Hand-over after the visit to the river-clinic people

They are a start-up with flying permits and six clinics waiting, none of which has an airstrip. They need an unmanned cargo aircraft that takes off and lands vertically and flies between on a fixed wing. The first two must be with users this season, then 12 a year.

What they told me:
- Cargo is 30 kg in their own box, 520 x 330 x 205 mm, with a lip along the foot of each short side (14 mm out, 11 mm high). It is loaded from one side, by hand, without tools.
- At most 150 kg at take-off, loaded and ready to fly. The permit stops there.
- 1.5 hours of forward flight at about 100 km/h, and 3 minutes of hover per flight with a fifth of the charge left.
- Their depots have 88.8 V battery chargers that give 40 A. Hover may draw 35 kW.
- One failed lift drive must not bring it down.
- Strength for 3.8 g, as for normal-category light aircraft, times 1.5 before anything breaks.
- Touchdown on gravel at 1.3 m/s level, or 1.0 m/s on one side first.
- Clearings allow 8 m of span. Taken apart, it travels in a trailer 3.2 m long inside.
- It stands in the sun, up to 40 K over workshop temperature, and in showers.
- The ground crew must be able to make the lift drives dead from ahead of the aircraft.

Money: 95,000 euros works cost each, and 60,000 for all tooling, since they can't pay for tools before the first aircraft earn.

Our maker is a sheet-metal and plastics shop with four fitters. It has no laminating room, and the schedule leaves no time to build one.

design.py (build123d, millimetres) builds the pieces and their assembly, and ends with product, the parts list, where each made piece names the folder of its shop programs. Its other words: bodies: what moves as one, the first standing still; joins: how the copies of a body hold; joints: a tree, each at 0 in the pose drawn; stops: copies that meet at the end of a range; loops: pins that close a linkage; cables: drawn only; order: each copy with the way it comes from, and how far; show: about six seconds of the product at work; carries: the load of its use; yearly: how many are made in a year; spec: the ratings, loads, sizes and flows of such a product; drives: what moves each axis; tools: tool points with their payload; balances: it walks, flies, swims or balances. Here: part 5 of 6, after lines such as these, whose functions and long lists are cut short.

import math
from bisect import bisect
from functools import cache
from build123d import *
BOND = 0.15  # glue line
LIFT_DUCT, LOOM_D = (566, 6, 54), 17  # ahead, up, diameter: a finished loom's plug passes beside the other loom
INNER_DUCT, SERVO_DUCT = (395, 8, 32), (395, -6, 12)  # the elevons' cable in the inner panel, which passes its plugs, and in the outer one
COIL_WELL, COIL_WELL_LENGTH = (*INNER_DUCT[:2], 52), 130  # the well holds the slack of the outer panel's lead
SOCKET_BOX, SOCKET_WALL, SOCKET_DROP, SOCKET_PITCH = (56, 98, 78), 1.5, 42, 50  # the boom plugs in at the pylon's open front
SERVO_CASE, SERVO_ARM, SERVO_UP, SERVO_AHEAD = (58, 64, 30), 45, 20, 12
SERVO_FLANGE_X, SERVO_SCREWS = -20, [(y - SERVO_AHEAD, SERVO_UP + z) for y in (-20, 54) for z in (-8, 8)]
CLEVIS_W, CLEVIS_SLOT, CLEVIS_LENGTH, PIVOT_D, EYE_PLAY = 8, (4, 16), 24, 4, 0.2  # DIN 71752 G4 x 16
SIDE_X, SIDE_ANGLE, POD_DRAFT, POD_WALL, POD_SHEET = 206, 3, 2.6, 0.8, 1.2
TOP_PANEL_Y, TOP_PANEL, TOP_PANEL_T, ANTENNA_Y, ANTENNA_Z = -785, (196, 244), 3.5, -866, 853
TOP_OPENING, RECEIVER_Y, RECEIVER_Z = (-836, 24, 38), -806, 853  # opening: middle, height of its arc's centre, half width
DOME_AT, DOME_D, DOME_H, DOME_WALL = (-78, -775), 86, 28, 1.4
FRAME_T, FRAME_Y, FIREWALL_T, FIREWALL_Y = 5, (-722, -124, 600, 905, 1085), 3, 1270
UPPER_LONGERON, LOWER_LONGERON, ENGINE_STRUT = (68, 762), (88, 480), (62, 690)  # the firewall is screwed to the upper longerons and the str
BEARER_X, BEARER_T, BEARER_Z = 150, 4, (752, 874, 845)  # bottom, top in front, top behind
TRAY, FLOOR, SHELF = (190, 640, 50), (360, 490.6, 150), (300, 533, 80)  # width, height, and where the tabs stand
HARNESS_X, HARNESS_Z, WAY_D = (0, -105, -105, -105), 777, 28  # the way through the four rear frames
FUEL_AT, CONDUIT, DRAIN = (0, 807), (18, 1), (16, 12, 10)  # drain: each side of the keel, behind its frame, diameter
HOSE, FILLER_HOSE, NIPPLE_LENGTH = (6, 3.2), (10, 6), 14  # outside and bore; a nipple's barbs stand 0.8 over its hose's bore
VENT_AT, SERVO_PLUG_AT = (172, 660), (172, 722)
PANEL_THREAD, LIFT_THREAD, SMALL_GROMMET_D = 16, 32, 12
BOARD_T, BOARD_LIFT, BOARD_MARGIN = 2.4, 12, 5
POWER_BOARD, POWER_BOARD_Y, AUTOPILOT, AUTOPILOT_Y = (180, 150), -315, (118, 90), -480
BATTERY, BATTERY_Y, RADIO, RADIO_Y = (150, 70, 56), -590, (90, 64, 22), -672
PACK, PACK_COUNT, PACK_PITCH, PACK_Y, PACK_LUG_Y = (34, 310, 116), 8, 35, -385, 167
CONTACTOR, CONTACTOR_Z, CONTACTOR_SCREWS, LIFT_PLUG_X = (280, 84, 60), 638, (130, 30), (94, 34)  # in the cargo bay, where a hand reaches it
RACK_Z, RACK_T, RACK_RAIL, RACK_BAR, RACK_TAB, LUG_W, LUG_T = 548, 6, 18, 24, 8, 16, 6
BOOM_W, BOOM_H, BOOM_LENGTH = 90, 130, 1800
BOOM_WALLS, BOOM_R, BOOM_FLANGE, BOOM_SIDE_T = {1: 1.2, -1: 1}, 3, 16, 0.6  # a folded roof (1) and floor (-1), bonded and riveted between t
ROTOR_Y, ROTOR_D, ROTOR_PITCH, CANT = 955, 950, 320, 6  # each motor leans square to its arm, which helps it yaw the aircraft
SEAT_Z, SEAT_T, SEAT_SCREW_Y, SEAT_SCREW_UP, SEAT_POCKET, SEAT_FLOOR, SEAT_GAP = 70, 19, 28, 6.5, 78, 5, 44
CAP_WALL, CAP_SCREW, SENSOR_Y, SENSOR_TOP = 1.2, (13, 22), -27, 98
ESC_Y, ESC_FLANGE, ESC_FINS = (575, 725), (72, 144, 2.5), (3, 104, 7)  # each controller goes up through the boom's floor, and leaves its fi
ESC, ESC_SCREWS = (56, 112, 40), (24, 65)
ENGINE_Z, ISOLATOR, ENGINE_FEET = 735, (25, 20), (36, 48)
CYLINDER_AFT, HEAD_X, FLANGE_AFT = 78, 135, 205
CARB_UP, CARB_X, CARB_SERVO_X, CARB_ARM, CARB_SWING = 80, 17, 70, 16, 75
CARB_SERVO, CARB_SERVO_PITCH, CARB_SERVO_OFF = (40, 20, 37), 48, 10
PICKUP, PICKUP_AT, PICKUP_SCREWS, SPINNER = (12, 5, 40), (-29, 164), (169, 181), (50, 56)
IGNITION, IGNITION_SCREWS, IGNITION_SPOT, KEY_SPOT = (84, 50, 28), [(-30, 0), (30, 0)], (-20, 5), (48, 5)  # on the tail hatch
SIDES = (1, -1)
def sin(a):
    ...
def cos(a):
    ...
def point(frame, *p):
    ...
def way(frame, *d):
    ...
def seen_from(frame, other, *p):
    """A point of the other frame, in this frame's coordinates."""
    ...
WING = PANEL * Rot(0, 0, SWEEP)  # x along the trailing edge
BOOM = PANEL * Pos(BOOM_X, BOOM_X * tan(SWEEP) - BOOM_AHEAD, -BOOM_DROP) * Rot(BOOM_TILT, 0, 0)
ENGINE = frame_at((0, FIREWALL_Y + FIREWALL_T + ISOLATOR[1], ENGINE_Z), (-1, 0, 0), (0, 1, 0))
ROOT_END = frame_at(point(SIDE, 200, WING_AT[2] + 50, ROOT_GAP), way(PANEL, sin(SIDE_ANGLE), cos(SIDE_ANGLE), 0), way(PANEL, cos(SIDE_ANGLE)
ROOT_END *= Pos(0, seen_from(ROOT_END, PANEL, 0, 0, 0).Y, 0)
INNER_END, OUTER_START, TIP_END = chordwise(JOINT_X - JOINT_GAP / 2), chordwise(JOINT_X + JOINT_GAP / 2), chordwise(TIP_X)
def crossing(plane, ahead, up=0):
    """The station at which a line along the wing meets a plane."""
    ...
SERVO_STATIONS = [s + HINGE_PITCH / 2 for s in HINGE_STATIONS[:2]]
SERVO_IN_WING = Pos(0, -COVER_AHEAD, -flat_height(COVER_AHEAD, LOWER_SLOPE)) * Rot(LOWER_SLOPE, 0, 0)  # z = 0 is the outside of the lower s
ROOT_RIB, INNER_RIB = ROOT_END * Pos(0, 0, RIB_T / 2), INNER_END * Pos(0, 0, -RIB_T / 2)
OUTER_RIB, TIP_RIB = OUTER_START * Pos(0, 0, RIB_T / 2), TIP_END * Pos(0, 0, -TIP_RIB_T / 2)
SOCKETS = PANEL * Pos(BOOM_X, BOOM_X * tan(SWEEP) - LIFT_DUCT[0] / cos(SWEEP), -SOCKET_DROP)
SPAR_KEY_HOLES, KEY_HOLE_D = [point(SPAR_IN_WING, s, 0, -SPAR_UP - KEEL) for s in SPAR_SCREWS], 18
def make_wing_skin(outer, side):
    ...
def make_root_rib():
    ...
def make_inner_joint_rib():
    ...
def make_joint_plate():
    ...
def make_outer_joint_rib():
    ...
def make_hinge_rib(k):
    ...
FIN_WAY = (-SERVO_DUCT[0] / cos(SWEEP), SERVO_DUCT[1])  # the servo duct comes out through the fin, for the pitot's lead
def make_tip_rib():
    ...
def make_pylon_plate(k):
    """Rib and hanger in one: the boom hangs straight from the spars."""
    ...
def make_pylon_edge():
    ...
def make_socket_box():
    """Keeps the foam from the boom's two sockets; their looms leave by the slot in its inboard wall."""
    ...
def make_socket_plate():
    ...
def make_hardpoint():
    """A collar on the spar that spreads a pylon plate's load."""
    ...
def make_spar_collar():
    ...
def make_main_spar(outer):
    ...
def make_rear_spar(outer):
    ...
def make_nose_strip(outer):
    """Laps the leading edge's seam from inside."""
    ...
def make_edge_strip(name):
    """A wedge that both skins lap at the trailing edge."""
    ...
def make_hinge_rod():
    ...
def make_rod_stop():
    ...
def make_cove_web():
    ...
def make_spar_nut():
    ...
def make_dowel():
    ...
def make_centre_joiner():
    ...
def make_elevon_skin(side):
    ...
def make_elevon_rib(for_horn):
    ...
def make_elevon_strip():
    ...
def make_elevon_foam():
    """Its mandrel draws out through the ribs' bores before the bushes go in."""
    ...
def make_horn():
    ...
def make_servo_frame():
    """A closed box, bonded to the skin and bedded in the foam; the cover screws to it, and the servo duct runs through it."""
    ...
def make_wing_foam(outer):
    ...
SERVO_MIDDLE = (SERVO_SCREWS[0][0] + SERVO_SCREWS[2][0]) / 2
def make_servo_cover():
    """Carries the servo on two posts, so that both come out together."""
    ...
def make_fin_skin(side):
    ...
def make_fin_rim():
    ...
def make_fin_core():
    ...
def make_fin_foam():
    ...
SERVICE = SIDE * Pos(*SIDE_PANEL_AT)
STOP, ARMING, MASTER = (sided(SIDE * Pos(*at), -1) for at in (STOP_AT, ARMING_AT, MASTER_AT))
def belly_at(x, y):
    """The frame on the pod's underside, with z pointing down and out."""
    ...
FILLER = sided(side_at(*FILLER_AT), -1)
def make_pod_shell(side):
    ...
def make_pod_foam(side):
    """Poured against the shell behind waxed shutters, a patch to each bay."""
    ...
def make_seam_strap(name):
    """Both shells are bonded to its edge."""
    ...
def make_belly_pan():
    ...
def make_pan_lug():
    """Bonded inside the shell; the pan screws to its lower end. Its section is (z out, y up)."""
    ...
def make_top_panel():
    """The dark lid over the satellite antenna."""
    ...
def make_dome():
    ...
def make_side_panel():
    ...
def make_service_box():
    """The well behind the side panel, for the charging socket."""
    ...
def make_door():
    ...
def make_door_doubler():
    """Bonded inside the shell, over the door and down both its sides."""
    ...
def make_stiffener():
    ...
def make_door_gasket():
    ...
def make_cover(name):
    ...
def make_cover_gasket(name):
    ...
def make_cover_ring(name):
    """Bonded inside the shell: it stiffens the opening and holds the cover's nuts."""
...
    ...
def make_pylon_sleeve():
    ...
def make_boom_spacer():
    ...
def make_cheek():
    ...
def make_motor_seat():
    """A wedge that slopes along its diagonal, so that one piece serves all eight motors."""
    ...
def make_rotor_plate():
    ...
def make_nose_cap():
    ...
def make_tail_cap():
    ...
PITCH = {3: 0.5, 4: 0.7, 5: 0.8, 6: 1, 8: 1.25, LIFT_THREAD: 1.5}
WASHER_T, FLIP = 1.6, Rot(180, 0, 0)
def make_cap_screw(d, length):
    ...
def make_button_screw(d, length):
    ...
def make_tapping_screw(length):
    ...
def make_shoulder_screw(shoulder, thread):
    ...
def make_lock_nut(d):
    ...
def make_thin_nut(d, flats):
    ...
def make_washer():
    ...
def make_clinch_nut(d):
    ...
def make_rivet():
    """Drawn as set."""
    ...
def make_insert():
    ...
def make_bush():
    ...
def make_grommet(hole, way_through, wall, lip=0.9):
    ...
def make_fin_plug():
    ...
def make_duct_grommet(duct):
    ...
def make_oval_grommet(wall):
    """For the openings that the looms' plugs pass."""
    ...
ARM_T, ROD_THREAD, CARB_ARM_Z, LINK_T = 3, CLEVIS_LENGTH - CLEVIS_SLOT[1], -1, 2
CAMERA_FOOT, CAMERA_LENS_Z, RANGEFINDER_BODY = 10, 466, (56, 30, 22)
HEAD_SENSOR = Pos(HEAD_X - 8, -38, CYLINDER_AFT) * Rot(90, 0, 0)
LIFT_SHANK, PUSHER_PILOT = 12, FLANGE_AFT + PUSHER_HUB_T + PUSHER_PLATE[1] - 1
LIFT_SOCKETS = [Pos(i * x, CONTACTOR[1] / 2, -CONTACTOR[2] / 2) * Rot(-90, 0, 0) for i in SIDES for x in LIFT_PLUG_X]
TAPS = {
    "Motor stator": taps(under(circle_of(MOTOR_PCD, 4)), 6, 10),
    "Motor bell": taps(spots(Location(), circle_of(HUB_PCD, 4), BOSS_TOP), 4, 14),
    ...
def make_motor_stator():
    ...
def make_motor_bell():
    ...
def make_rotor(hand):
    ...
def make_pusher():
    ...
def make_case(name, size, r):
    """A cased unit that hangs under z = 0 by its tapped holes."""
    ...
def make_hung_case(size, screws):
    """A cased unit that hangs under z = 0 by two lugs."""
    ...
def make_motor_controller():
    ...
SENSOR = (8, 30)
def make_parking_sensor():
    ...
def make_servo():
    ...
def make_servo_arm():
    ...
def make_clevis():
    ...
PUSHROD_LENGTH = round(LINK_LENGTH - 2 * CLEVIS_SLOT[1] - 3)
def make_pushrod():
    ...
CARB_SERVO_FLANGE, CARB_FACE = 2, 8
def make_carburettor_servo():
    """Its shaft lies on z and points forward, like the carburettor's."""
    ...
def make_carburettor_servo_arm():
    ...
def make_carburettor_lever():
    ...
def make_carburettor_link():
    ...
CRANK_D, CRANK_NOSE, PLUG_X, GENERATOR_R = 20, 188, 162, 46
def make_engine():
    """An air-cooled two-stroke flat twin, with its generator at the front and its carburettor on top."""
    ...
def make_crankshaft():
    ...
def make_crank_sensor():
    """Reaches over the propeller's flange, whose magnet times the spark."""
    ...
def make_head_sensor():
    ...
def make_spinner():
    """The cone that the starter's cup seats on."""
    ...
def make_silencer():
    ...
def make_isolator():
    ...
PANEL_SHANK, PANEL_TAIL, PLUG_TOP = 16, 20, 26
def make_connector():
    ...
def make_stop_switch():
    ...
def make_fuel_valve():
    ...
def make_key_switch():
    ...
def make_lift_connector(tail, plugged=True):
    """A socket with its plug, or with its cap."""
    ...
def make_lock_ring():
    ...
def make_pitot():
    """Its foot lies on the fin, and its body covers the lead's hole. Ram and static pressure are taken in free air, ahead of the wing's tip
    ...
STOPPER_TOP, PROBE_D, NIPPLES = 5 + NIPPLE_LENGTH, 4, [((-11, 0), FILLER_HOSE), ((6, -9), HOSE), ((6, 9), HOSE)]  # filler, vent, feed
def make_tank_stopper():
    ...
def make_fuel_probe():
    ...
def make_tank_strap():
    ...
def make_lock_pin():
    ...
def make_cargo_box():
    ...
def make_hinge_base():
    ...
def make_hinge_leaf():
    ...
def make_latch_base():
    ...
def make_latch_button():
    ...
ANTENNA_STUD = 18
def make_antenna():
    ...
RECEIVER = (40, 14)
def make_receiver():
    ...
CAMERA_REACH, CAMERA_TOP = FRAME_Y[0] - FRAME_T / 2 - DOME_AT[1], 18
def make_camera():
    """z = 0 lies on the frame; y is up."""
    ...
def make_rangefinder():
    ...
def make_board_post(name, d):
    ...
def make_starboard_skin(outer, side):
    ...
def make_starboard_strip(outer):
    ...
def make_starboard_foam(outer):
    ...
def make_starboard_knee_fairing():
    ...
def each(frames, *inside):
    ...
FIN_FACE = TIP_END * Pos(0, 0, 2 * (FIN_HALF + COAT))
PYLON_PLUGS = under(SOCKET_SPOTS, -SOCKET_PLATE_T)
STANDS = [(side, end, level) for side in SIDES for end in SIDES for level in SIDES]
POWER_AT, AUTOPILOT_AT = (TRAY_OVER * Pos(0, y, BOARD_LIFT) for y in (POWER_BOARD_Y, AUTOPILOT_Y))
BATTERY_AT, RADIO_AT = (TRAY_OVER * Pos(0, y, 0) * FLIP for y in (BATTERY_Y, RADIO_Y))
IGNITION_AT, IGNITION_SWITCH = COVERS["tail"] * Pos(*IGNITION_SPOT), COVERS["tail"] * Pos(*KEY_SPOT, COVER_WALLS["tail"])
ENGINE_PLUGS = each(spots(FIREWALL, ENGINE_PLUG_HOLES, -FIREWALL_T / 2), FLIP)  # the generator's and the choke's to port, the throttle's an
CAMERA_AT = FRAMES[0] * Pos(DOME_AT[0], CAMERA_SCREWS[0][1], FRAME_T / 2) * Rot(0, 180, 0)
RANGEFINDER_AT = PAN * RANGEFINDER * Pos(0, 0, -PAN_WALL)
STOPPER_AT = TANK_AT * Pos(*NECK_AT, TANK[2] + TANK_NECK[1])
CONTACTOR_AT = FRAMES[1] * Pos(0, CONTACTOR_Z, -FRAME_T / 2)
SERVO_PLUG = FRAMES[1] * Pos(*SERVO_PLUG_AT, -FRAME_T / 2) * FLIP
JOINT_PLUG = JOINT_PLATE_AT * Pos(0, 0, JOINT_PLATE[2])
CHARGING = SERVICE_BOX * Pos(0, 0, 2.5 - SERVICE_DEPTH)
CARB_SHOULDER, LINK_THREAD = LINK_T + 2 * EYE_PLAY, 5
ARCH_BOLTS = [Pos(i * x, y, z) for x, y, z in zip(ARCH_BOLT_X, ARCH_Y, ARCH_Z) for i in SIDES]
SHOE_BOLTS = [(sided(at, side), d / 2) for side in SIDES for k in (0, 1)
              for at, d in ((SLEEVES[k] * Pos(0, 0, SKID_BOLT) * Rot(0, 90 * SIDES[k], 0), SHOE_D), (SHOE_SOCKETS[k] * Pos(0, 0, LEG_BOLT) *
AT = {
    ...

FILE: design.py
    "Arch nut": each(ARCH_BOLTS, Rot(90, 0, 0) * Pos(0, 0, SADDLE_OUT)),
    "Shoe bolt": [at * Pos(0, 0, r) for at, r in SHOE_BOLTS],
    "Shoe nut": [at * FLIP * Pos(0, 0, r) for at, r in SHOE_BOLTS],
}

if __name__ == "__main__":
    assembly = Compound(children=[
        *[at * make_wing_skin(False, 1) for at in AT["Port inner upper skin"]],  # Port inner upper skin
        *[at * make_wing_skin(False, -1) for at in AT["Port inner lower skin"]],  # Port inner lower skin
        *[at * make_wing_skin(True, 1) for at in AT["Port outer upper skin"]],  # Port outer upper skin
        *[at * make_wing_skin(True, -1) for at in AT["Port outer lower skin"]],  # Port outer lower skin
        *[at * make_starboard_skin(False, 1) for at in AT["Starboard inner upper skin"]],  # Starboard inner upper skin
        *[at * make_starboard_skin(False, -1) for at in AT["Starboard inner lower skin"]],  # Starboard inner lower skin
        *[at * make_starboard_skin(True, 1) for at in AT["Starboard outer upper skin"]],  # Starboard outer upper skin
        *[at * make_starboard_skin(True, -1) for at in AT["Starboard outer lower skin"]],  # Starboard outer lower skin
        *[at * make_wing_foam(False) for at in AT["Port inner foam"]],  # Port inner foam
        *[at * make_wing_foam(True) for at in AT["Port outer foam"]],  # Port outer foam
        *[at * make_starboard_foam(False) for at in AT["Starboard inner foam"]],  # Starboard inner foam
        *[at * make_starboard_foam(True) for at in AT["Starboard outer foam"]],  # Starboard outer foam
        *[at * make_nose_strip(False) for at in AT["Port inner nose strip"]],  # Port inner nose strip
        *[at * make_nose_strip(True) for at in AT["Port outer nose strip"]],  # Port outer nose strip
        *[at * make_starboard_strip(False) for at in AT["Starboard inner nose strip"]],  # Starboard inner nose strip
        *[at * make_starboard_strip(True) for at in AT["Starboard outer nose strip"]],  # Starboard outer nose strip
        *[at * make_edge_strip("inner") for at in AT["Inner edge strip"]],  # Inner edge strip
        *[at * make_edge_strip("outer") for at in AT["Outer edge strip"]],  # Outer edge strip
        *[at * make_edge_strip("tip") for at in AT["Tip edge strip"]],  # Tip edge strip
        *[at * make_cove_web() for at in AT["Cove web"]],  # Cove web
        *[at * make_main_spar(False) for at in AT["Inner spar"]],  # Inner spar
        *[at * make_main_spar(True) for at in AT["Outer spar"]],  # Outer spar
        *[at * make_rear_spar(False) for at in AT["Inner rear spar"]],  # Inner rear spar
        *[at * make_rear_spar(True) for at in AT["Outer rear spar"]],  # Outer rear spar
        *[at * make_spar_nut() for at in AT["Spar nut"]],  # Spar nut
        *[at * make_dowel() for at in AT["Dowel"]],  # Dowel
        *[at * make_root_rib() for at in AT["Root rib"]],  # Root rib
        *[at * make_inner_joint_rib() for at in AT["Inner joint rib"]],  # Inner joint rib
        *[at * make_joint_plate() for at in AT["Joint plate"]],  # Joint plate
        *[at * make_tapping_screw(9.5) for at in AT["Joint plate screw"]],  # Joint plate screw
        *[at * make_outer_joint_rib() for at in AT["Outer joint rib"]],  # Outer joint rib
        *[at * make_hinge_rib(0) for at in AT["Inner hinge rib"]],  # Inner hinge rib
        *[at * make_hinge_rib(1) for at in AT["Middle hinge rib"]],  # Middle hinge rib
        *[at * make_hinge_rib(2) for at in AT["Outer hinge rib"]],  # Outer hinge rib
        *[at * make_tip_rib() for at in AT["Tip rib"]],  # Tip rib
        *[at * make_pylon_plate(1) for at in AT["Outboard pylon plate"]],  # Outboard pylon plate
        *[at * make_pylon_plate(-1) for at in AT["Inboard pylon plate"]],  # Inboard pylon plate
        *[at * make_hardpoint() for at in AT["Hardpoint"]],  # Hardpoint
        *[at * make_pylon_edge() for at in AT["Pylon edge"]],  # Pylon edge
        *[at * make_socket_box() for at in AT["Socket box"]],  # Socket box
        *[at * make_socket_plate() for at in AT["Socket plate"]],  # Socket plate
        *[at * make_tapping_screw(13) for at in AT["Socket screw"]],  # Socket screw
        *[at * make_lift_connector(SOCKET_DROP) for at in AT["Pylon connector"]],  # Pylon connector
        *[at * make_spar_collar() for at in AT["Spar collar"]],  # Spar collar
        *[at * make_hinge_rod() for at in AT["Hinge rod"]],  # Hinge rod
        *[at * make_rod_stop() for at in AT["Rod stop"]],  # Rod stop
        *[at * make_fin_skin(1) for at in AT["Fin skin A"]],  # Fin skin A
        *[at * make_fin_skin(-1) for at in AT["Fin skin B"]],  # Fin skin B
        *[at * make_fin_core() for at in AT["Fin core"]],  # Fin core
        *[at * make_fin_rim() for at in AT["Fin rim"]],  # Fin rim
        *[at * make_fin_foam() for at in AT["Fin foam"]],  # Fin foam
        *[at * make_button_screw(8, 20) for at in AT["Spar screw"]],  # Spar screw
        *[at * make_grommet(KEY_HOLE_D, 0, 1) for at in AT["Hole plug"]],  # Hole plug
        *[at * make_button_screw(5, 8) for at in AT["Hardpoint screw"]],  # Hardpoint screw
        *[at * make_clinch_nut(5) for at in AT["Fin nut"]],  # Fin nut
        *[at * make_button_screw(5, 16) for at in AT["Fin screw"]],  # Fin screw
        *[at * make_pitot() for at in AT["Pitot"]],  # Pitot
        *[at * make_button_screw(5, 20) for at in AT["Pitot screw"]],  # Pitot screw
        *[at * make_fin_plug() for at in AT["Fin plug"]],  # Fin plug
        *[at * make_elevon_skin(1) for at in AT["Elevon upper skin"]],  # Elevon upper skin
        *[at * make_elevon_skin(-1) for at in AT["Elevon lower skin"]],  # Elevon lower skin
        *[at * make_elevon_foam() for at in AT["Elevon foam"]],  # Elevon foam
        *[at * make_elevon_strip() for at in AT["Elevon nose strip"]],  # Elevon nose strip
        *[at * make_edge_strip("elevon") for at in AT["Elevon edge strip"]],  # Elevon edge strip
        *[at * make_elevon_rib(False) for at in AT["Elevon rib"]],  # Elevon rib
        *[at * make_elevon_rib(True) for at in AT["Horn rib"]],  # Horn rib
        *[at * make_horn() for at in AT["Horn"]],  # Horn
        *[at * make_servo_frame() for at in AT["Servo frame"]],  # Servo frame
        *[at * make_servo_cover() for at in AT["Servo cover"]],  # Servo cover
        *[at * make_bush() for at in AT["Hinge bush"]],  # Hinge bush
        *[at * make_servo() for at in AT["Servo"]],  # Servo
        *[at * make_servo_arm() for at in AT["Servo arm"]],  # Servo arm
        *[at * make_clevis() for at in AT["Clevis"]],  # Clevis
        *[at * make_thin_nut(4, 7) for at in AT["Jam nut"]],  # Jam nut
        *[at * make_pushrod() for at in AT["Pushrod"]],  # Pushrod
        *[at * make_shoulder_screw(CLEVIS_W, LINK_THREAD) for at in AT["Link screw"]],  # Link screw
        *[at * make_lock_nut(3) for at in AT["Link nut"]],  # Link nut
        *[at * make_tapping_screw(13) for at in AT["Horn screw"]],  # Horn screw
        *[at * make_tapping_screw(13) for at in AT["Servo screw"]],  # Servo screw
        *[at * make_tapping_screw(13) for at in AT["Cover screw"]],  # Cover screw
        *[at * make_boom_channel(1) for at in AT["Boom roof"]],  # Boom roof
        *[at * make_boom_channel(-1) for at in AT["Boom floor"]],  # Boom floor
        *[at * make_boom_side() for at in AT["Boom side"]],  # Boom side
        *[at * make_rivet() for at in AT["Boom rivet"]],  # Boom rivet
        *[at * make_pylon_sleeve() for at in AT["Pylon sleeve"]],  # Pylon sleeve
        *[at * make_boom_spacer() for at in AT["Boom spacer"]],  # Boom spacer
        *[at * make_cheek() for at in AT["Cheek"]],  # Cheek
        *[at * make_motor_seat() for at in AT["Motor seat"]],  # Motor seat
        *[at * make_rotor_plate() for at in AT["Rotor plate"]],  # Rotor plate
        *[at * make_nose_cap() for at in AT["Nose cap"]],  # Nose cap
        *[at * make_tail_cap() for at in AT["Tail cap"]],  # Tail cap
        *[at * make_motor_stator() for at in AT["Motor stator"]],  # Motor stator
        *[at * make_motor_bell() for at in AT["Motor bell"]],  # Motor bell
        *[at * make_rotor(1) for at in AT["Anticlockwise rotor"]],  # Anticlockwise rotor
        *[at * make_rotor(-1) for at in AT["Clockwise rotor"]],  # Clockwise rotor
        *[at * make_motor_controller() for at in AT["Motor controller"]],  # Motor controller
        *[at * make_parking_sensor() for at in AT["Parking sensor"]],  # Parking sensor
        *[at * make_duct_grommet(INNER_DUCT) for at in AT["Grommet"]],  # Grommet
        *[at * make_duct_grommet(LIFT_DUCT) for at in AT["Lift grommet"]],  # Lift grommet
        *[at * make_oval_grommet(BOOM_WALLS[1]) for at in AT["Boom grommet"]],  # Boom grommet
        *[at * make_clinch_nut(4) for at in AT["Controller nut"]],  # Controller nut
        *[at * make_button_screw(4, 8) for at in AT["Unit screw"]],  # Unit screw
        *[at * make_button_screw(5, 10) for at in AT["Seat screw"]],  # Seat screw
        *[at * make_button_screw(5, 12) for at in AT["Cheek screw"]],  # Cheek screw
        *[at * make_tapping_screw(9.5) for at in AT["Cap screw"]],  # Cap screw
        *[at * make_cap_screw(6, 14) for at in AT["Motor screw"]],  # Motor screw
        *[at * make_cap_screw(4, 30) for at in AT["Rotor screw"]],  # Rotor screw
        *[at * make_cap_screw(6, 110) for at in AT["Pylon bolt"]],  # Pylon bolt
        *[at * make_washer() for at in AT["Pylon washer"]],  # Pylon washer
        *[at * make_lock_nut(6) for at in AT["Pylon nut"]],  # Pylon nut
        *[at * make_pod_shell(1) for at in AT["Port shell"]],  # Port shell
        *[at * make_pod_shell(-1) for at in AT["Starboard shell"]],  # Starboard shell
        *[at * make_pod_foam(1) for at in AT["Port pod foam"]],  # Port pod foam
        *[at * make_pod_foam(-1) for at in AT["Starboard pod foam"]],  # Starboard pod foam
        *[at * make_door_doubler() for at in AT["Door doubler"]],  # Door doubler
        *[at * make_seam_strap("spine") for at in AT["Spine"]],  # Spine
        *[at * make_seam_strap("keel") for at in AT["Keel"]],  # Keel
        *[at * make_seam_strap("bow") for at in AT["Bow"]],  # Bow
        *[at * make_frame(0) for at in AT["Nose frame"]],  # Nose frame
        *[at * make_frame(1) for at in AT["Front main frame"]],  # Front main frame
        *[at * make_frame(2) for at in AT["Rear main frame"]],  # Rear main frame
        *[at * make_frame(3) for at in AT["Tank frame"]],  # Tank frame
        *[at * make_frame(4) for at in AT["Tail frame"]],  # Tail frame
        *[at * make_yoke(0) for at in AT["Front yoke"]],  # Front yoke
        *[at * make_yoke(1) for at in AT["Rear yoke"]],  # Rear yoke
        *[at * make_deck("tray") for at in AT["Avionics tray"]],  # Avionics tray
        *[at * make_deck("floor") for at in AT["Cargo floor"]],  # Cargo floor
        *[at * make_deck("shelf") for at in AT["Tank shelf"]],  # Tank shelf
        *[at * make_battery_rack() for at in AT["Battery rack"]],  # Battery rack
        *[at * make_hung_case(PACK, PACK_SCREWS) for at in AT["Lift pack"]],  # Lift pack
        *[at * make_case("Lift contactor", CONTACTOR, 4) for at in AT["Lift contactor"]],  # Lift contactor
        *[at * make_button_screw(5, 14) for at in AT["Contactor screw"]],  # Contactor screw
        *[at * make_cap_screw(5, 12) for at in AT["Rack screw"]],  # Rack screw
        *[at * make_longeron("upper") for at in AT["Upper longeron"]],  # Upper longeron
        *[at * make_longeron("strut") for at in AT["Engine strut"]],  # Engine strut
        *[at * make_tube_end() for at in AT["Tube end"]],  # Tube end
        *[at * make_button_screw(3, 25) for at in AT["Tube bolt"]],  # Tube bolt
        *[at * make_lock_nut(3) for at in AT["Tube nut"]],  # Tube nut
        *[at * make_cap_screw(6, 16) for at in AT["Firewall screw"]],  # Firewall screw
        *[at * make_fuel_conduit() for at in AT["Fuel conduit"]],  # Fuel conduit
        *[at * make_grommet(CONDUIT[0] - 2 * CONDUIT[1], HOSE[0], HOSE[0], 0.3) for at in AT["Conduit grommet"]],  # Conduit grommet
        *[at * make_grommet(WAY_D, 17, FRAME_T) for at in AT["Harness grommet"]],  # Harness grommet
        *[at * make_grommet(SPARK_GROMMET_D, 7, FIREWALL_T) for at in AT["Firewall grommet"]],  # Firewall grommet
        *[at * make_grommet(SMALL_GROMMET_D, 6, POD_WALL + 0.3, 0.6) for at in AT["Vent grommet"]],  # Vent grommet
        *[at * make_longeron("lower") for at in AT["Lower longeron"]],  # Lower longeron
        *[at * make_longeron_plug() for at in AT["Longeron plug"]],  # Longeron plug
        *[at * make_centre_joiner() for at in AT["Centre joiner"]],  # Centre joiner
        *[at * make_wing_bearer() for at in AT["Wing bearer"]],  # Wing bearer
        *[at * make_bearer_stiffener() for at in AT["Bearer stiffener"]],  # Bearer stiffener
        *[at * make_oval_grommet(BEARER_T) for at in AT["Bearer grommet"]],  # Bearer grommet
        *[at * make_firewall() for at in AT["Firewall"]],  # Firewall
        *[at * make_belly_pan() for at in AT["Belly pan"]],  # Belly pan
        *[at * make_pan_lug() for at in AT["Pan lug"]],  # Pan lug
        *[at * make_top_panel() for at in AT["Top panel"]],  # Top panel
        *[at * make_dome() for at in AT["Camera dome"]],  # Camera dome
        *[at * make_service_box() for at in AT["Service box"]],  # Service box
        *[at * make_side_panel() for at in AT["Side panel"]],  # Side panel
        *[at * make_cover("avionics") for at in AT["Avionics hatch"]],  # Avionics hatch
        *[at * make_cover_gasket("avionics") for at in AT["Avionics gasket"]],  # Avionics gasket
        *[at * make_cover_ring("avionics") for at in AT["Avionics ring"]],  # Avionics ring
        *[at * make_cover("tail") for at in AT["Tail hatch"]],  # Tail hatch
        *[at * make_cover_gasket("tail") for at in AT["Tail gasket"]],  # Tail gasket
        *[at * make_cover_ring("tail") for at in AT["Tail ring"]],  # Tail ring
        *[at * make_clinch_nut(4) for at in AT["Ring nut"]],  # Ring nut
        *[at * make_button_screw(4, 10) for at in AT["Ring screw"]],  # Ring screw
        *[at * make_door() for at in AT["Cargo door"]],  # Cargo door
        *[at * make_stiffener() for at in AT["Door stiffener"]],  # Door stiffener
        *[at * make_door_gasket() for at in AT["Door gasket"]],  # Door gasket
        *[at * make_tank() for at in AT["Fuel tank"]],  # Fuel tank
        *[at * make_tank_hatch() for at in AT["Tank hatch"]],  # Tank hatch
        *[at * make_hatch_gasket() for at in AT["Hatch gasket"]],  # Hatch gasket
        *[at * make_tapping_screw(9.5) for at in AT["Hatch screw"]],  # Hatch screw
        *[at * make_board(POWER_BOARD) for at in AT["Power board"]],  # Power board
        *[at * make_board(AUTOPILOT) for at in AT["Autopilot board"]],  # Autopilot board
        *[at * make_hinge_base() for at in AT["Hinge base"]],  # Hinge base
        *[at * make_hinge_leaf() for at in AT["Hinge leaf"]],  # Hinge leaf
        *[at * make_latch_base() for at in AT["Latch base"]],  # Latch base
        *[at * make_latch_button() for at in AT["Latch button"]],  # Latch button
        *[at * make_button_screw(4, 12) for at in AT["Door screw"]],  # Door screw
        *[at * make_lock_nut(4) for at in AT["Door nut"]],  # Door nut
        *[at * make_cargo_box() for at in AT["Cargo box"]],  # Cargo box
        *[at * make_cargo_rail() for at in AT["Cargo rail"]],  # Cargo rail
        *[at * make_button_screw(4, 35) for at in AT["Rail screw"]],  # Rail screw
        *[at * make_lock_nut(4) for at in AT["Rail nut"]],  # Rail nut
        *[at * make_lock_pin() for at in AT["Lock pin"]],  # Lock pin
        *[at * make_tank_strap() for at in AT["Tank strap"]],  # Tank strap
        *[at * make_tank_stopper() for at in AT["Tank stopper"]],  # Tank stopper
        *[at * make_fuel_probe() for at in AT["Fuel probe"]],  # Fuel probe
        *[at * make_fuel_valve() for at in AT["Fuel valve"]],  # Fuel valve
        *[at * make_stop_switch() for at in AT["Stop switch"]],  # Stop switch
        *[at * make_key_switch() for at in AT["Master switch"]],  # Master switch
        *[at * make_key_switch() for at in AT["Ignition switch"]],  # Ignition switch
        *[at * make_connector() for at in AT["Harness connector"]],  # Harness connector
        *[at * make_connector() for at in AT["Generator connector"]],  # Generator connector
        *[at * make_lift_connector(1) for at in AT["Lift connector"]],  # Lift connector
        *[at * make_connector() for at in AT["Arming plug"]],  # Arming plug
        *[at * make_lift_connector(CHARGING_TAIL, False) for at in AT["Charging socket"]],  # Charging socket
        *[at * make_thin_nut(PANEL_THREAD, 24) for at in AT["Panel nut"]],  # Panel nut
        *[at * make_lock_ring() for at in AT["Lock ring"]],  # Lock ring
        *[at * make_case("Backup battery", BATTERY, 4) for at in AT["Backup battery"]],  # Backup battery
        *[at * make_case("Radio", RADIO, 3) for at in AT["Radio"]],  # Radio
        *[at * make_camera() for at in AT["Camera"]],  # Camera
        *[at * make_rangefinder() for at in AT["Rangefinder"]],  # Rangefinder
        *[at * make_receiver() for at in AT["Satellite receiver"]],  # Satellite receiver
        *[at * make_antenna() for at in AT["Antenna"]],  # Antenna
        *[at * make_thin_nut(8, 13) for at in AT["Antenna nut"]],  # Antenna nut
        *[at * make_board_post("Board post", 6) for at in AT["Board post"]],  # Board post
        *[at * make_board_post("Board damper", 7) for at in AT["Board damper"]],  # Board damper
        *[at * make_button_screw(3, 8) for at in AT["Post screw"]],  # Post screw
        *[at * make_button_screw(3, 6) for at in AT["Board screw"]],  # Board screw
        *[at * make_button_screw(4, 12) for at in AT["Case screw"]],  # Case screw
        *[at * make_button_screw(4, 8) for at in AT["Rangefinder screw"]],  # Rangefinder screw
        *[at * make_tapping_screw(13) for at in AT["Pan screw"]],  # Pan screw
        *[at * make_insert() for at in AT["Panel insert"]],  # Panel insert
        *[at * make_button_screw(4, 12) for at in AT["Panel screw"]],  # Panel screw
        *[at * make_hood() for at in AT["Cooling hood"]],  # Cooling hood
        *[at * make_hood_stay() for at in AT["Hood stay"]],  # Hood stay
        *[at * make_heat_shield() for at in AT["Heat shield"]],  # Heat shield
        *[at * make_pusher_plate() for at in AT["Pusher plate"]],  # Pusher plate
        *[at * make_carburettor_link() for at in AT["Carburettor link"]],  # Carburettor link
        *[at * make_engine() for at in AT["Engine"]],  # Engine
        *[at * make_crankshaft() for at in AT["Crankshaft"]],  # Crankshaft
        *[at * make_carburettor_lever() for at in AT["Carburettor lever"]],  # Carburettor lever
        *[at * make_pusher() for at in AT["Pusher"]],  # Pusher
        *[at * make_silencer() for at in AT["Silencer"]],  # Silencer
        *[at * make_isolator() for at in AT["Isolator"]],  # Isolator
        *[at * make_case("Ignition unit", IGNITION, 3) for at in AT["Ignition unit"]],  # Ignition unit
        *[at * make_crank_sensor() for at in AT["Crank sensor"]],  # Crank sensor
        *[at * make_button_screw(3, 10) for at in AT["Sensor screw"]],  # Sensor screw
        *[at * make_head_sensor() for at in AT["Head sensor"]],  # Head sensor
        *[at * make_button_screw(4, 8) for at in AT["Ignition screw"]],  # Ignition screw
        *[at * make_servo_bracket() for at in AT["Servo bracket"]],  # Servo bracket
        *[at * make_engine_spacer() for at in AT["Engine spacer"]],  # Engine spacer
        *[at * make_carburettor_servo() for at in AT["Carburettor servo"]],  # Carburettor servo
        *[at * make_carburettor_servo_arm() for at in AT["Carburettor servo arm"]],  # Carburettor servo arm
        *[at * make_shoulder_screw(CARB_SHOULDER, ARM_T) for at in AT["Carburettor pin"]],  # Carburettor pin
        *[at * make_button_screw(3, 6) for at in AT["Carburettor servo screw"]],  # Carburettor servo screw
        *[at * make_lock_nut(6) for at in AT["Isolator nut"]],  # Isolator nut
        *[at * make_cap_screw(6, 25) for at in AT["Engine screw"]],  # Engine screw
        *[at * make_cap_screw(5, 60) for at in AT["Silencer screw"]],  # Silencer screw
        *[at * make_button_screw(4, 8) for at in AT["Hood screw"]],  # Hood screw
        *[at * make_button_screw(4, 8) for at in AT["Stay screw"]],  # Stay screw
        *[at * make_clinch_nut(4) for at in AT["Stay nut"]],  # Stay nut
        *[at * make_cap_screw(5, 45) for at in AT["Pusher screw"]],  # Pusher screw
        *[at * make_spinner() for at in AT["Spinner"]],  # Spinner
        *[at * make_cap_screw(5, 45) for at in AT["Spinner screw"]],  # Spinner screw
        *[at * make_arch(0) for at in AT["Front arch"]],  # Front arch
        *[at * make_arch(1) for at in AT["Rear arch"]],  # Rear arch
        *[at * make_skid() for at in AT["Skid"]],  # Skid
        *[at * make_shoe_sleeve() for at in AT["Shoe sleeve"]],  # Shoe sleeve
        *[at * make_shoe_socket() for at in AT["Shoe socket"]],  # Shoe socket
        *[at * make_toe() for at in AT["Toe"]],  # Toe
        *[at * make_leg_fairing(0) for at in AT["Front leg fairing"]],  # Front leg fairing
        *[at * make_leg_fairing(1) for at in AT["Rear leg fairing"]],  # Rear leg fairing
        *[at * make_knee_fairing() for at in AT["Port knee fairing"]],  # Port knee fairing
        *[at * make_starboard_knee_fairing() for at in AT["Starboard knee fairing"]],  # Starboard knee fairing
        *[at * make_saddle(0) for at in AT["Front saddle"]],  # Front saddle
        *[at * make_saddle(1) for at in AT["Rear saddle"]],  # Rear saddle
        *[at * make_button_screw(8, 25) for at in AT["Front saddle screw"]],  # Front saddle screw
        *[at * make_button_screw(8, 80) for at in AT["Rear saddle screw"]],  # Rear saddle screw
        *[at * make_leg_block() for at in AT["Leg block"]],  # Leg block
        *[at * make_button_screw(5, 25) for at in AT["Block screw"]],  # Block screw
        *[at * make_cap_screw(6, 55) for at in AT["Arch bolt"]],  # Arch bolt
        *[at * make_lock_nut(6) for at in AT["Arch nut"]],  # Arch nut
        *[at * make_cap_screw(5, 50) for at in AT["Shoe bolt"]],  # Shoe bolt
        *[at * make_lock_nut(5) for at in AT["Shoe nut"]],  # Shoe nut
    ])


# ---------------------------------------------------------------- cables and hoses

# Where the plugs stand on the two boards. Each rotor has its own coil plug and pulse plug, on the edge that faces its boom.
ROTOR_SLOTS = [(side, 1.5 - j) for side in SIDES for j in range(4)]
POWER_PLUGS = {"generator": (46, 62), "throttle": (12, 66), "choke": (-4, 66), "ignition": (-20, 66), "ignition switch": (-35, 66), "port servos": (61, 12), "starboard servos": (-61, 12),
               "battery": (-60, -46), "stop A": (61, -17), "stop B": (61, -31), "arming A": (61, -44), "arming B": (61, -57), "link A": (-15, -66), "link B": (15, -66),
               **{f"coil {k + 1}": (84 * side, 30 * step) for k, (side, step) in enumerate(ROTOR_SLOTS)}}
AUTOPILOT_PLUGS = {"link A": (-15, 36), "link B": (15, 36), "monitor A": (-38, 21), "monitor B": (38, 21), "radio": (-38, 3), "receiver": (38, 3), "head sensor": (-38, -12), "fuel probe": (38, -13),
                   "rangefinder": (0, -38), **{f"pulse {k + 1}": (52 * side, 18 * step) for k, (side, step) in enumerate(ROTOR_SLOTS)}}
TRAY_EDGE, PLUG_H = TRAY[0] / 2 + 10, 20
X, Y, Z = Vector(1, 0, 0), Vector(0, 1, 0), Vector(0, 0, 1)


def xyz(v):
    return [round(c, 3) + 0.0 for c in Vector(v)]


def via(frame, p, heading_to):
    return point(frame, *p), way(frame, *heading_to)


def cable(d, finish, ways, side=1):
    """ways: (point, direction), drawn to port and mirrored to starboard."""
    return {"d": d, "finish": finish, "through": [["airframe", *(xyz((side * v.X, v.Y, v.Z)) for v in (Vector(p), Vector(t).normalized()))] for p, t in ways]}


def plug_at(board, name):
    return point(board, *(POWER_PLUGS if board is POWER_AT else AUTOPILOT_PLUGS)[name], BOARD_T)


def down_into(plug):
    return [(plug + Z * PLUG_H, -Z), (plug, -Z)]


def arching(plug, x, y, rise):
    """Leaves a plug upward, and comes down again at (x, y)."""
    start = plug + Z * PLUG_H
    end = Vector(x, y, start.Z)
    return [(plug, Z), (start, Z), ((start + end) / 2 + Z * rise, end - start), (end, -Z)]

def boom_cables():
    """From each pylon plug, a pair of leads and a lead for pulse and telemetry to each of its two controllers; from these to the motors and parking sensors."""
    top, post = ESC[2] - BOOM_H / 2, ROTOR_Y - CAP_AT.position.Y - SENSOR_Y
    inner, outer = ESC_Y
    for end, plug in zip(SIDES, PYLON_PLUGS):
        at = BOOM * Rot(0, 0, 90 + 90 * end)  # y runs out to this end of the boom
        start = seen_from(at, SOCKETS * plug, 0, 0, LIFT_PLUG_TOP)
        down = way(at.inverse() * SOCKETS, *-Z)
        for d, colour, x, dy in ((6, "red silicone", -3.3, 3.3), (6, "black silicone", 3.3, 3.3), (2.5, "grey PVC", 8, 1.5)):
            for level in SIDES:
                leave = [via(at, start + Vector(x, level * dy, 0), down), via(at, (x, start.Y + 55, 5 + level * dy), Y), via(at, (x, inner - 210, 5 + level * dy), Y)]
                if level > 0:
                    yield d, colour, [*leave, via(at, (1.5 * x, inner - 60, 8), Y), via(at, (1.5 * x, inner - 28, top), -Z)]
                else:
                    aside = math.copysign(12, x) + 1.5 * x
                    yield d, colour, [*leave, via(at, (aside, inner - 110, 0), Y), via(at, (aside, outer - 56, 0), Y), via(at, (aside, outer - 30, top), -Z)]
        for level in SIDES:
            motor = at * LEVELS[level]  # z points to this motor
            for x in (-7, 0, 7):
                leave = [via(at, (x, inner + 30, top), Z), via(at, (x, inner + 95, 34), Y)] if level > 0 else [via(motor, (x, outer + ESC[1] / 2, 34), Y)]
                yield 5, "black silicone", [*leave, via(motor, (x, ROTOR_Y - 24, 34), Y), via(motor, (x, ROTOR_Y, 58), Z), via(motor, (x, ROTOR_Y, SEAT_Z), Z)]
            arrive = [via(at, (-24, inner + 90, 18), -Y), via(at, (-24, inner + 48, top), -Z)] if level > 0 else [via(at, (-22, outer + ESC[1] / 2, -34), -Y)]
            yield 2.5, "grey PVC", [via(motor, (0, post, SENSOR_TOP - SENSOR[1]), -Z), via(motor, (0, post, 46), -Z), via(motor, (0, post - 30, 16), -Y), via(motor, (-20 * level, 900, 20), -Y), *arrive]


def in_wing(s, ahead, up):
    return via(WING, (s, -ahead, up), -X)


def lift_cables():
    """Each loom is drawn in, plug first, from the socket box. At the root it is fed into the pod, and mated in the cargo bay once the wing is home."""
    for k, plug, socket, reach in zip(SIDES, PYLON_PLUGS, LIFT_SOCKETS, (44, 92)):
        ahead, start = LIFT_DUCT[0] + k * (LOOM_D / 2 + 1), seen_from(WING, SOCKETS * plug, 0, 0, -SOCKET_DROP)
        end, bearer = point(CONTACTOR_AT * socket, 0, 0, LIFT_PLUG_TOP), point(WING, crossing(BEARER, ahead), -ahead, 0)
        leave = Vector(-1, 0.3 * k, 0).normalized()
        turn = Vector(end.X + 12, end.Y + reach / 2 + 8, bearer.Z - 22)
        yield LOOM_D, "black silicone", [via(WING, start + leave * 14, leave), *(in_wing(s, ahead, 0) for s in (start.X - 80, crossing(ROOT_END, ahead))),
                                          (bearer - Y * 3, (-1, -0.45, 0)), (turn, end - bearer + Z * 20), (end, -Z)]


def pack_cables():
    """To the junction box, through the front main frame: each pack's two leads and its sense lead, each rotor's coil and pulse leads, and the monitor's two."""
    middle, box = FRAME_WINDOWS[1][0][1], FRAME_Y[1] + FRAME_T / 2
    for x, y in PACK_SPOTS:
        for d, dx, dz, rise, colour in ((6, -6, 6, -176, "red silicone"), (6, 6, -6, -176, "black silicone"), (3, -3, -12, -164, "grey PVC")):
            yield d, colour, [((x + dx, y + PACK[1] / 2, RACK_Z + rise + 126 - 28 * (d < 6)), Y), ((0.9 * x + dx, rise, RACK_Z), Z), *(((0.8 * x + dx, at, middle + dz), Y) for at in (box - 19, box))]
    for side, bus in zip(SIDES, "BA"):
        own = [k + 1 for k, slot in enumerate(ROTOR_SLOTS) if slot[0] == side]
        leads = [("red PVC", plug_at(POWER_AT, f"coil {n}")) for n in own] + [("grey PVC", plug_at(AUTOPILOT_AT, name)) for name in (*(f"pulse {n}" for n in own), "monitor " + bus)]
        for j, (colour, plug) in enumerate(sorted(leads, key=lambda lead: -lead[1].Y)):
            edge, lane, z = side * TRAY_EDGE, side * (TRAY[0] / 2 - 3 - 6 * j), middle + 14
            yield 3, colour, [*arching(plug, edge, plug.Y, abs(edge - plug.X) / 3 + 4), ((edge, plug.Y, TRAY[1] - 2), -Z), ((lane, plug.Y + 24 + 5 * j, z), Y), ((lane, box, z), Y)]


def wing_cables(side):
    ahead, up, _ = INNER_DUCT
    root, plug = crossing(ROOT_END, ahead), point(SERVO_PLUG, 0, 0, PLUG_TOP)
    mouth = point(WING, root, -ahead, up)
    yield 7, "grey PVC", [via(JOINT_PLUG, (0, 0, -PANEL_TAIL), -Z), in_wing(crossing(INNER_RIB, ahead) - 60, ahead, up), in_wing(root, ahead, up),
                          ((plug.X + 4, mouth.Y - 22, mouth.Z - 42), (0, -0.6, -1)), ((plug.X, mouth.Y - 100, plug.Z), -Y), (plug, -Y)]
    ahead, up, _ = SERVO_DUCT
    well, r = crossing(OUTER_RIB, ahead), COIL_WELL[2] / 2 - 9
    for s, k in zip(SERVO_STATIONS, SIDES):
        servo, x = WING * Pos(s, 0, 0) * SERVO_IN_WING, side * (SERVO_FLANGE_X - 22)
        coil = [via(WING, (well + 104 + 2.5 * k - a / 18, r * sin(a) - ahead, COIL_WELL[1] - r * cos(a)), (-0.16, cos(a), sin(a))) for a in range(90, 721, 90)]
        leave = [via(servo, (x, SERVO_MIDDLE - SERVO_CASE[1] / 2, SERVO_UP + 4), -Y), via(servo, (x, -70, SERVO_UP + 5), -Y)]
        yield 4, "grey PVC", [*leave, *(in_wing(t, ahead, up + 2.5 * k) for t in (s + x - 23, well + COIL_WELL_LENGTH)), *coil[:-1], via(JOINT_PLUG, (0, 2.5 * k, PLUG_TOP), -Z)]
    if side < 0:  # the pitot hangs on the outer servo's second socket
        yield 4, "grey PVC", [*((p - way(WING, *X) * 6, t) for p, t in leave), *(via(WING, (t, -ahead, up + 2.5), X) for t in (s + x + 17, crossing(TIP_END, ahead) - 20)), via(FIN_FACE, (*FIN_WAY, 0), Z)]
    tail, board = point(SERVO_PLUG, 0, 0, -PANEL_TAIL), plug_at(POWER_AT, "port servos")
    yield 7, "grey PVC", [(tail, -Y), ((150, -230, tail.Z), (-0.5, -1, 0)), ((board.X + 32, board.Y + 8, board.Z + 52), (-1, -0.4, -0.3)), *down_into(board)]


def along_pod(slot, first=4):
    """From a frame forward through the cable ways: slot 0 is the harness's middle, 1 to 6 lie round it."""
    dx, dz = (6 * f(60 * slot) * bool(slot) for f in (cos, sin))
    ways = [((x + dx, y + k * 12, HARNESS_Z + dz), -Y) for x, y in list(zip(HARNESS_X, FRAME_Y[1:]))[first - 1::-1] for k in SIDES]
    return [*ways[:-2], ((dx - UPPER_LONGERON[0], 340, HARNESS_Z + dz + 8), (0.2, -1, 0)), *ways[-2:]]


def to_power_board(plug):
    end = plug_at(POWER_AT, plug)
    return [((end.X / 2, end.Y + 45, HARNESS_Z - 22), (end.X / 60, -1, -0.9)), *down_into(end)]


def to_autopilot(plug):
    end = plug_at(AUTOPILOT_AT, plug)
    return [((end.X / 2, -330, HARNESS_Z), (end.X / 300, -1, -0.1)), ((end.X, end.Y + 30, end.Z + 76), (0, -1, -1)), *down_into(end)]


def from_firewall(plug, slot):
    """From a connector's tail, over the starboard longeron and into the harness."""
    dx, dz = (6 * f(60 * slot) * bool(slot) for f in (cos, sin))
    tail = point(plug, dx / 2, dz / 2, -PANEL_TAIL)
    return [(tail, -Y), ((tail.X / 3 + dx, tail.Y - 55, tail.Z + 22), (-tail.X / 70, -1, 0.8)), ((-UPPER_LONGERON[0] + 8, FRAME_Y[4] + 62 + dx, HARNESS_Z + 8 + dz), (-1, -0.7, 0)), *along_pod(slot)]


def engine_cables():
    port, starboard = ENGINE_PLUGS
    tops = [via(plug, (0, 0, PLUG_TOP), -Z) for plug in ENGINE_PLUGS]
    yield 7, "orange silicone", [via(ENGINE, (-GENERATOR_R * cos(40), GENERATOR_R * sin(40), 26), (-1, 0.3, 0.1)), via(ENGINE, (-72, 14, 29), (-0.2, -1, 0)), tops[0]]
    yield 7, "orange silicone", [*from_firewall(port, 0), *to_power_board("generator")]
    for i, name, plug, top, slot in zip(SIDES, CARB_NAMES, (starboard, port), tops[::-1], (1, 2)):
        end = CARB_SERVO_X - CARB_SERVO_OFF + CARB_SERVO[0] / 2
        yield 4, "grey PVC", [via(ENGINE, (i * end, CARB_UP, 38), X * i), via(ENGINE, (i * (end + 22), CARB_UP - 22, 30), (0, -1, -0.2)), via(ENGINE, (i * 82, 4, 26), (-i * 0.6, -1, -0.2)), top]
        yield 4, "grey PVC", [*from_firewall(plug, slot), *to_power_board(name)]
    for i, hole in zip(SIDES, SPARK_LEAD_HOLES):
        wall, out = Vector(hole[0], FIREWALL_Y, hole[1]), point(IGNITION_AT, 6 * i + 14, IGNITION[1] / 2, -IGNITION[2] / 2)
        yield 6, "black silicone", [(out, Z), (((out.X + wall.X) / 2, out.Y + 24, wall.Z + 16 - 14 * (i > 0)), (wall.X - out.X, 50, 0)), (wall - Y * 6, Y), (wall + Y * 8, Y), via(ENGINE, (-i * 104, 38, 8), (-i, -0.5, 0.4)),
                                    *(via(ENGINE, (-i * (PLUG_X - 10), 0, z), Z) for z in (50, CYLINDER_AFT - 8))]
    yield 4, "black PVC", [via(IGNITION_AT, (IGNITION[0] / 2, 18, -IGNITION[2] / 2), X), *along_pod(6), *to_power_board("ignition")]
    yield 3, "black PVC", [via(ENGINE, (0, PICKUP_AT[0] - PICKUP[1] / 2, PICKUP_AT[1]), -Z), via(ENGINE, (12, -50, 115), (0.1, -0.3, -1)), via(ENGINE, (48, -38, 42), (0.8, 0.6, -1)), tops[1]]
    yield 3, "black PVC", [via(starboard, (0, -3, -PANEL_TAIL), -Z), via(IGNITION_AT, (-8, -IGNITION[1] / 2 - 12, -IGNITION[2] - 2), (1, 0, 0.6)), via(IGNITION_AT, (8, -IGNITION[1] / 2, -IGNITION[2] / 2), Y)]
    yield 3, "grey PVC", [via(ENGINE * HEAD_SENSOR, (0, 0, 8), Z), via(ENGINE, (HEAD_X - 8, -58, 58), -Z), via(ENGINE, (HEAD_X - 12, -34, 28), (-0.5, 1, -0.3)), via(ENGINE, (86, -15, 24), -X), tops[1]]
    yield 3, "grey PVC", [*from_firewall(starboard, 5), *to_autopilot("head sensor")]
    yield 3, "black PVC", [via(IGNITION_SWITCH, (0, 0, -PANEL_TAIL), -Z), via(IGNITION_SWITCH, (6, 14, -PANEL_TAIL - 12), (0.5, 1, 0)), *along_pod(4), *to_power_board("ignition switch")]
    probe = point(STOPPER_AT, 0, 0, STOPPER_TOP)
    yield 3, "grey PVC", [(probe, Z), (probe + Vector(-18, -30, 32), (-1, -1.5, 0)), *along_pod(3, 2), *to_autopilot("fuel probe")]
    filler, vent, feed = (point(STOPPER_AT, *at, STOPPER_TOP) for at, _ in NIPPLES)
    (x, z), on = FUEL_AT, Z * (NIPPLE_LENGTH - 1)
    yield HOSE[0], "yellow rubber", [(feed - on, Z), (feed, Z), ((feed.X - 12, feed.Y + 46, z), (-0.4, 1, 0)), ((x, CONDUIT_SPAN[0] - 10, z), Y), via(ENGINE, (x, z - ENGINE_Z, CARB_FACE - 1), Z)]
    outlet = belly_at(*VENT_AT)
    yield HOSE[0], "yellow rubber", [(vent - on, Z), (vent, Z), ((vent.X + 50, vent.Y - 10, z), (1, -0.4, 0)), ((VENT_AT[0], VENT_AT[1] + 30, 720), (0, -0.3, -1)), via(outlet, (0, 0, -30), Z), via(outlet, (0, 0, 6), Z)]
    yield FILLER_HOSE[0], "yellow rubber", [*(via(FILLER, (0, 0, -PANEL_TAIL - k), -Z) for k in (1, NIPPLE_LENGTH)), ((-105, 700, 815), (1, 0.7, 0.2)), ((-26, 768, 816), (1, 0.7, -0.4)), (filler + Z * 8, -Z), (filler - on, -Z)]


def avionics_cables():
    edge, inward, box, middle = TRAY_EDGE, way(SERVICE, 0, 0, -1), FRAME_Y[1] + FRAME_T / 2, FRAME_WINDOWS[1][0][1]
    master, charging = point(MASTER, 0, 0, -PANEL_TAIL), point(CHARGING, 0, 0, -LIFT_SHANK - CHARGING_TAIL)
    battery = plug_at(POWER_AT, "battery")
    yield 5, "red silicone", [via(BATTERY_AT, (-BATTERY[0] / 2, 0, -30), -X), ((-108, BATTERY_Y - 14, TRAY[1] + 66), (0, -0.6, 1)), (master - Z * 3, -X)]
    yield 5, "red silicone", [(master + Z * 3, X), ((-100, master.Y + 60, master.Z - 6), (0.2, 1, -0.1)), ((battery.X - 8, battery.Y - 45, battery.Z + 66), (0.1, 1, -0.3)), *down_into(battery)]
    yield 9, "orange silicone", [(charging + Y * 5, inward), ((charging.X - 30, charging.Y + 40, charging.Z), Y), ((edge - 12, -290, 745), (-0.1, 1, -0.5)), ((44, -205, 700), (-1, 0.6, -0.6)), ((0, TRAY_WAY_Y, TRAY[1] + 8), -Z),
                                 ((0, box - 26, middle), Y), ((0, box, middle), Y)]
    yield 4, "black PVC", [(charging - Z * 8, inward), ((charging.X - 18, charging.Y - 4, charging.Z - 30), (0, -0.3, -1)), ((64, -525, TRAY[1] + 56), (-0.4, -1, -0.8)), via(BATTERY_AT, (50, -BATTERY[1] / 2, -30), Y)]
    for j, (name, at) in enumerate((f"{kind} {rail}", at) for kind, at in (("stop", STOP), ("arming", ARMING)) for rail in "AB"):
        plug, x, z = plug_at(POWER_AT, name), 76 + 5 * j, 734 - 5 * j
        yield 4, "black PVC", [via(at, (0, 2 - 4 * (j % 2), -PANEL_TAIL), -Z), ((x - 40, -800, z), (1, 1, 0)), *(((x, y, z), Y) for y in (FRAME_Y[0] - 8, plug.Y - 60)), *down_into(plug)]
    for name in ("link A", "link B"):
        power, autopilot = plug_at(POWER_AT, name), plug_at(AUTOPILOT_AT, name)
        yield 6, "grey PVC", [*arching(power, autopilot.X, autopilot.Y, 28), (autopilot, -Z)]
    radio, receiver, finder = (plug_at(AUTOPILOT_AT, name) for name in ("radio", "receiver", "rangefinder"))
    yield 4, "grey PVC", [via(RADIO_AT, (radio.X, -10, -RADIO[2]), -Z), *(((radio.X + 8, y, TRAY[1] + 76), Y) for y in (BATTERY_Y - 25, radio.Y - 45)), *down_into(radio)]
    yield 4, "grey PVC", [((0, RECEIVER_Y + 8, RECEIVER_Z - BOND - RECEIVER[1]), -Z), ((-10, FRAME_Y[0] - 40, 818), Y), ((-14, FRAME_Y[0] + 10, 818), Y), ((24, -540, 780), (0.3, 1, -0.6)), *down_into(receiver)]
    yield 4, "grey PVC", [*arching(finder, edge + 6, finder.Y - 16, 34), ((edge + 6, finder.Y - 22, TRAY[1] - 4), -Z), ((60, -570, RACK_Z + 52), (-1, -0.4, -0.4)), *(((0, -592, z), -Z) for z in (RACK_Z + 10, 450)),
                          ((0, -560, 416), Y), via(RANGEFINDER_AT, (0, 0, -RANGEFINDER_BODY[2]), Z)]
    yield 3, "black PVC", [((0, ANTENNA_Y, ANTENNA_Z - ANTENNA_STUD), -Z), ((0, ANTENNA_Y + 30, 808), Y), ((10, FRAME_Y[0], 816), Y), ((10, RADIO_Y, 760), -Z), via(RADIO_AT, (10, 0, -RADIO[2]), Z)]
    yield 4, "grey PVC", [via(CAMERA_AT, (0, CAMERA_TOP, -CAMERA_REACH), Y), ((DOME_AT[0], DOME_AT[1], 640), Z), ((DOME_AT[0] + 14, FRAME_Y[0], 708), (0.6, 1, 0)), via(RADIO_AT, (-20, 10, -RADIO[2]), Z)]


# ---------------------------------------------------------------- the product

YELLOW, DARK, ANODISED, BLACK, BARE, BRIGHT, PLY = "#ffd800 paint", "#2e3035 paint", "#1f2023 paint", "black plastic", "aluminium", "zinc steel", "birch"
SIDE_NAMES, LEVEL_NAMES, END_NAMES = {1: "port", -1: "starboard"}, {1: "upper", -1: "lower"}, {1: "front", -1: "rear"}
ROTOR_NAMES = [f"{SIDE_NAMES[side]} {END_NAMES[end]} {LEVEL_NAMES[level]} rotor" for side, end, level in STANDS]
ELEVON_NAMES = [f"{side} {which} elevon" for side in SIDE_NAMES.values() for which in ("inner", "outer")]
CARB_NAMES = ("throttle", "choke")


def share(k, of, *kinds):
    """The copies of these kinds in the k-th of so many equal shares."""
    return [f"{kind}-{n + 1}" for kind in kinds for n in range(k * len(AT[kind]) // of, (k + 1) * len(AT[kind]) // of)]


def every(*kinds):
    return share(0, 1, *kinds)


def place_of(copy):
    kind, n = copy.rsplit("-", 1)
    return AT[kind][int(n) - 1]


def made(material, finish, *names):
    return {name: {"folder": name.lower().replace(" ", "_"), "material": material, "finish": finish} for name in names}


def standard(size, *names, **words):
    return {name: {"bought": size, **words} for name in names}


def thread(male, frame, d, depth, pitch=None):
    return {"male": male, "d": d, "pitch": pitch or PITCH[d], "from": xyz(frame.position), "to": xyz(point(frame, 0, 0, -depth))}


def unit(name, bought, grams, finish, material="aluminium", male=None, **words):
    threads = [thread(False, *tap) for tap in TAPS.get(name, [])] + ([thread(True, *male)] if male else [])
    return {name: {"bought": bought, "material": material, "finish": finish, "grams": grams, **({"threads": threads} if threads else {}), **words}}


SKINS = {side: [f"{SIDE_NAMES[side].title()} {panel} {face} skin" for panel in ("inner", "outer") for face in ("upper", "lower")] for side in SIDES}
INNER_RIBS = ["Inboard pylon plate", "Outboard pylon plate", "Root rib", "Inner joint rib"]
OUTER_RIBS = ["Middle hinge rib", "Inner hinge rib", "Outer joint rib", "Outer hinge rib", "Tip rib"]
FOAMS = {side: [f"{SIDE_NAMES[side].title()} {panel} foam" for panel in ("inner", "outer")] for side in SIDES}
NOSE_STRIPS = {side: [f"{SIDE_NAMES[side].title()} {panel} nose strip" for panel in ("inner", "outer")] for side in SIDES}
EDGE_STRIPS = ["Inner edge strip", "Outer edge strip", "Tip edge strip"]
POD_FRAMES = ["Nose frame", "Front main frame", "Rear main frame", "Tank frame", "Tail frame"]
DECK_NAMES = ["Avionics tray", "Cargo floor", "Tank shelf"]
MOTOR, SERVO, SMALL_SERVO = "brushless outrunner motor 24S 9 kW with parking magnet, 125 mm", "CAN servo 25 V 10 Nm IP54, 30 mm case", "servo 5 V 0.5 Nm, 20 mm metal case"
TWIN, HINGE, LATCH = "two-stroke twin-cylinder petrol motor 170 cc 12 kW with 25 V 600 W generator", "torque hinge 40 mm, 1.5 Nm, with 90 degree stop", "friction turn-button latch"
FOAM, LIFT_PLUG = "two-part polyurethane resin for rigid pour foam, 30 kg/m3", "keyed bulkhead connector with plug, M32: four contacts 120 V 150 A and six signal pins"
PANEL_MALE, LIFT_MALE = (Location(), PANEL_THREAD, PANEL_SHANK, 1), (Location(), LIFT_THREAD, LIFT_SHANK)

PIECES = {
    **made("ASA", YELLOW, *SKINS[1], *SKINS[-1], "Elevon upper skin", "Elevon lower skin", "Port shell", "Starboard shell", "Cargo door", "Avionics hatch"),
    **made("ASA", DARK, "Fin skin A", "Fin skin B", "Belly pan", "Side panel"),
    **made("ASA", "white plastic", "Cove web", "Door doubler", *NOSE_STRIPS[1], *NOSE_STRIPS[-1], "Elevon nose strip"),
    **made("spruce", YELLOW, *EDGE_STRIPS), **made("spruce", "spruce", "Elevon edge strip"),
    **made("PC", "clear", "Camera dome"),
    **made("HDPE", "white plastic", "Fuel tank"),
    **made("foam", "black foam", "Door gasket", "Hatch gasket", "Avionics gasket", "Tail gasket"),
    **made("plywood", PLY, *INNER_RIBS[2:], *OUTER_RIBS[:-1], "Rod stop", "Fin core", "Fin rim", *POD_FRAMES, *DECK_NAMES, "Spine", "Keel", "Bow"),
    **made("aluminium 7075-T6", BARE, "Centre joiner", "Wing bearer", "Front yoke", "Rear yoke", "Hardpoint", "Spar collar", "Dowel", "Spar nut", "Tip rib", "Battery rack"),
    **made("aluminium 7075-T6", DARK, "Outboard pylon plate", "Inboard pylon plate", "Cheek", "Skid"),
    **made("aluminium 6061-T6", BARE, "Inner spar", "Outer spar", "Inner rear spar", "Outer rear spar", "Hinge rod", "Joint plate", "Upper longeron", "Lower longeron", "Door stiffener", "Pylon sleeve", "Boom spacer", "Leg block",
           "Firewall", "Avionics ring", "Tail ring", "Servo bracket", "Engine spacer", "Carburettor link", "Engine strut", "Tube end", "Fuel conduit", "Tank hatch", "Bearer stiffener"),
    **made("aluminium 6061-T6", "black anodised", "Motor seat", "Rotor plate", "Pusher plate", "Front saddle", "Rear saddle", "Socket plate"),
    **made("aluminium 6061-T6", DARK, "Boom roof", "Boom floor", "Boom side", "Pylon edge", "Shoe sleeve", "Shoe socket"),
    **made("aluminium 6061-T6", YELLOW, "Tail hatch"),
    **made("alloy steel 42CrMo4", DARK, "Front arch", "Rear arch"),
    **made("stainless steel 304", "stainless steel", "Heat shield"),
    **made("aluminium 5052-H32", DARK, "Horn", "Cooling hood", "Hood stay", "Front leg fairing", "Rear leg fairing"),
    **made("PA12", BLACK, "Elevon rib", "Horn rib", "Servo frame", "Servo cover", "Socket box", "Nose cap", "Tail cap", "Pan lug", "Top panel", "Service box", "Cargo rail", "Longeron plug", "Toe", "Port knee fairing", "Starboard knee fairing"),
    **made("FR4", "green", "Power board", "Autopilot board"),
    # Machine screws without a lock nut carry a locking patch (DIN 267-28)
    **standard("ISO7380 M8x20", "Spar screw"), **standard("ISO7380 M8x25", "Front saddle screw"), **standard("ISO7380 M8x80", "Rear saddle screw"),
    **standard("ISO7380 M5x8", "Hardpoint screw"), **standard("ISO7380 M5x10", "Seat screw", finish=BRIGHT), **standard("ISO7380 M5x12", "Cheek screw", finish=BRIGHT),
    **standard("ISO7380 M5x14", "Contactor screw"), **standard("ISO7380 M5x16", "Fin screw"), **standard("ISO7380 M5x20", "Pitot screw"), **standard("ISO7380 M5x25", "Block screw"),
    **standard("ISO7380 M4x12", "Door screw", "Case screw"), **standard("ISO7380 M4x12", "Panel screw", finish=BRIGHT),
    **standard("ISO7380 M4x8", "Rangefinder screw", "Hood screw", "Stay screw", "Ignition screw", "Unit screw"),
    **standard("ISO7380 M4x10", "Ring screw"), **standard("ISO7380 M4x35", "Rail screw"),
    **standard("ISO7380 M3x25", "Tube bolt"), **standard("ISO7380 M3x10", "Sensor screw"), **standard("ISO7380 M3x8", "Post screw"), **standard("ISO7380 M3x6", "Board screw", "Carburettor servo screw"),
    **standard("ISO4762 M6x110", "Pylon bolt", finish=BRIGHT), **standard("ISO4762 M6x55", "Arch bolt"), **standard("ISO4762 M6x25", "Engine screw"), **standard("ISO4762 M6x16", "Firewall screw"),
    **standard("ISO4762 M6x14", "Motor screw"), **standard("ISO4762 M5x12", "Rack screw"),
    **standard("ISO4762 M5x45", "Pusher screw", "Spinner screw"), **standard("ISO4762 M5x50", "Shoe bolt"), **standard("ISO4762 M5x60", "Silencer screw"), **standard("ISO4762 M4x30", "Rotor screw"),
    **standard("TAPPING 3.5x13", "Horn screw", "Servo screw", "Cover screw", "Pan screw", "Socket screw"), **standard("TAPPING 3.5x9.5", "Cap screw", "Hatch screw", "Joint plate screw"),
    **standard("ISO7040 M6", "Pylon nut", "Isolator nut", "Arch nut"), **standard("ISO7040 M5", "Shoe nut"), **standard("ISO10511 M4", "Door nut", "Rail nut"),
    **standard("ISO4035 M16x1", "Panel nut"), **standard("ISO4035 M8x0.75", "Antenna nut"), **standard("ISO7089 M6", "Pylon washer"),
    **standard("CLINCH M5", "Fin nut"), **standard("CLINCH M4", "Controller nut", "Ring nut", "Stay nut"), **standard("INSERT M4x8", "Panel insert"),
    **standard(f"ROD M4x{PUSHROD_LENGTH}", "Pushrod"), **standard("ISO4035 M4", "Jam nut"), **standard("ISO10511 M3", "Link nut", "Tube nut"),
    **{name: piece for side in SIDES for foam, grams in zip(FOAMS[side], (990, 1705)) for name, piece in unit(foam, FOAM, grams, "ivory foam", "rigid polyurethane resin").items()},
    **unit("Elevon foam", FOAM, 80, "ivory foam", "rigid polyurethane resin"), **unit("Fin foam", FOAM, 80, "ivory foam", "rigid polyurethane resin"),
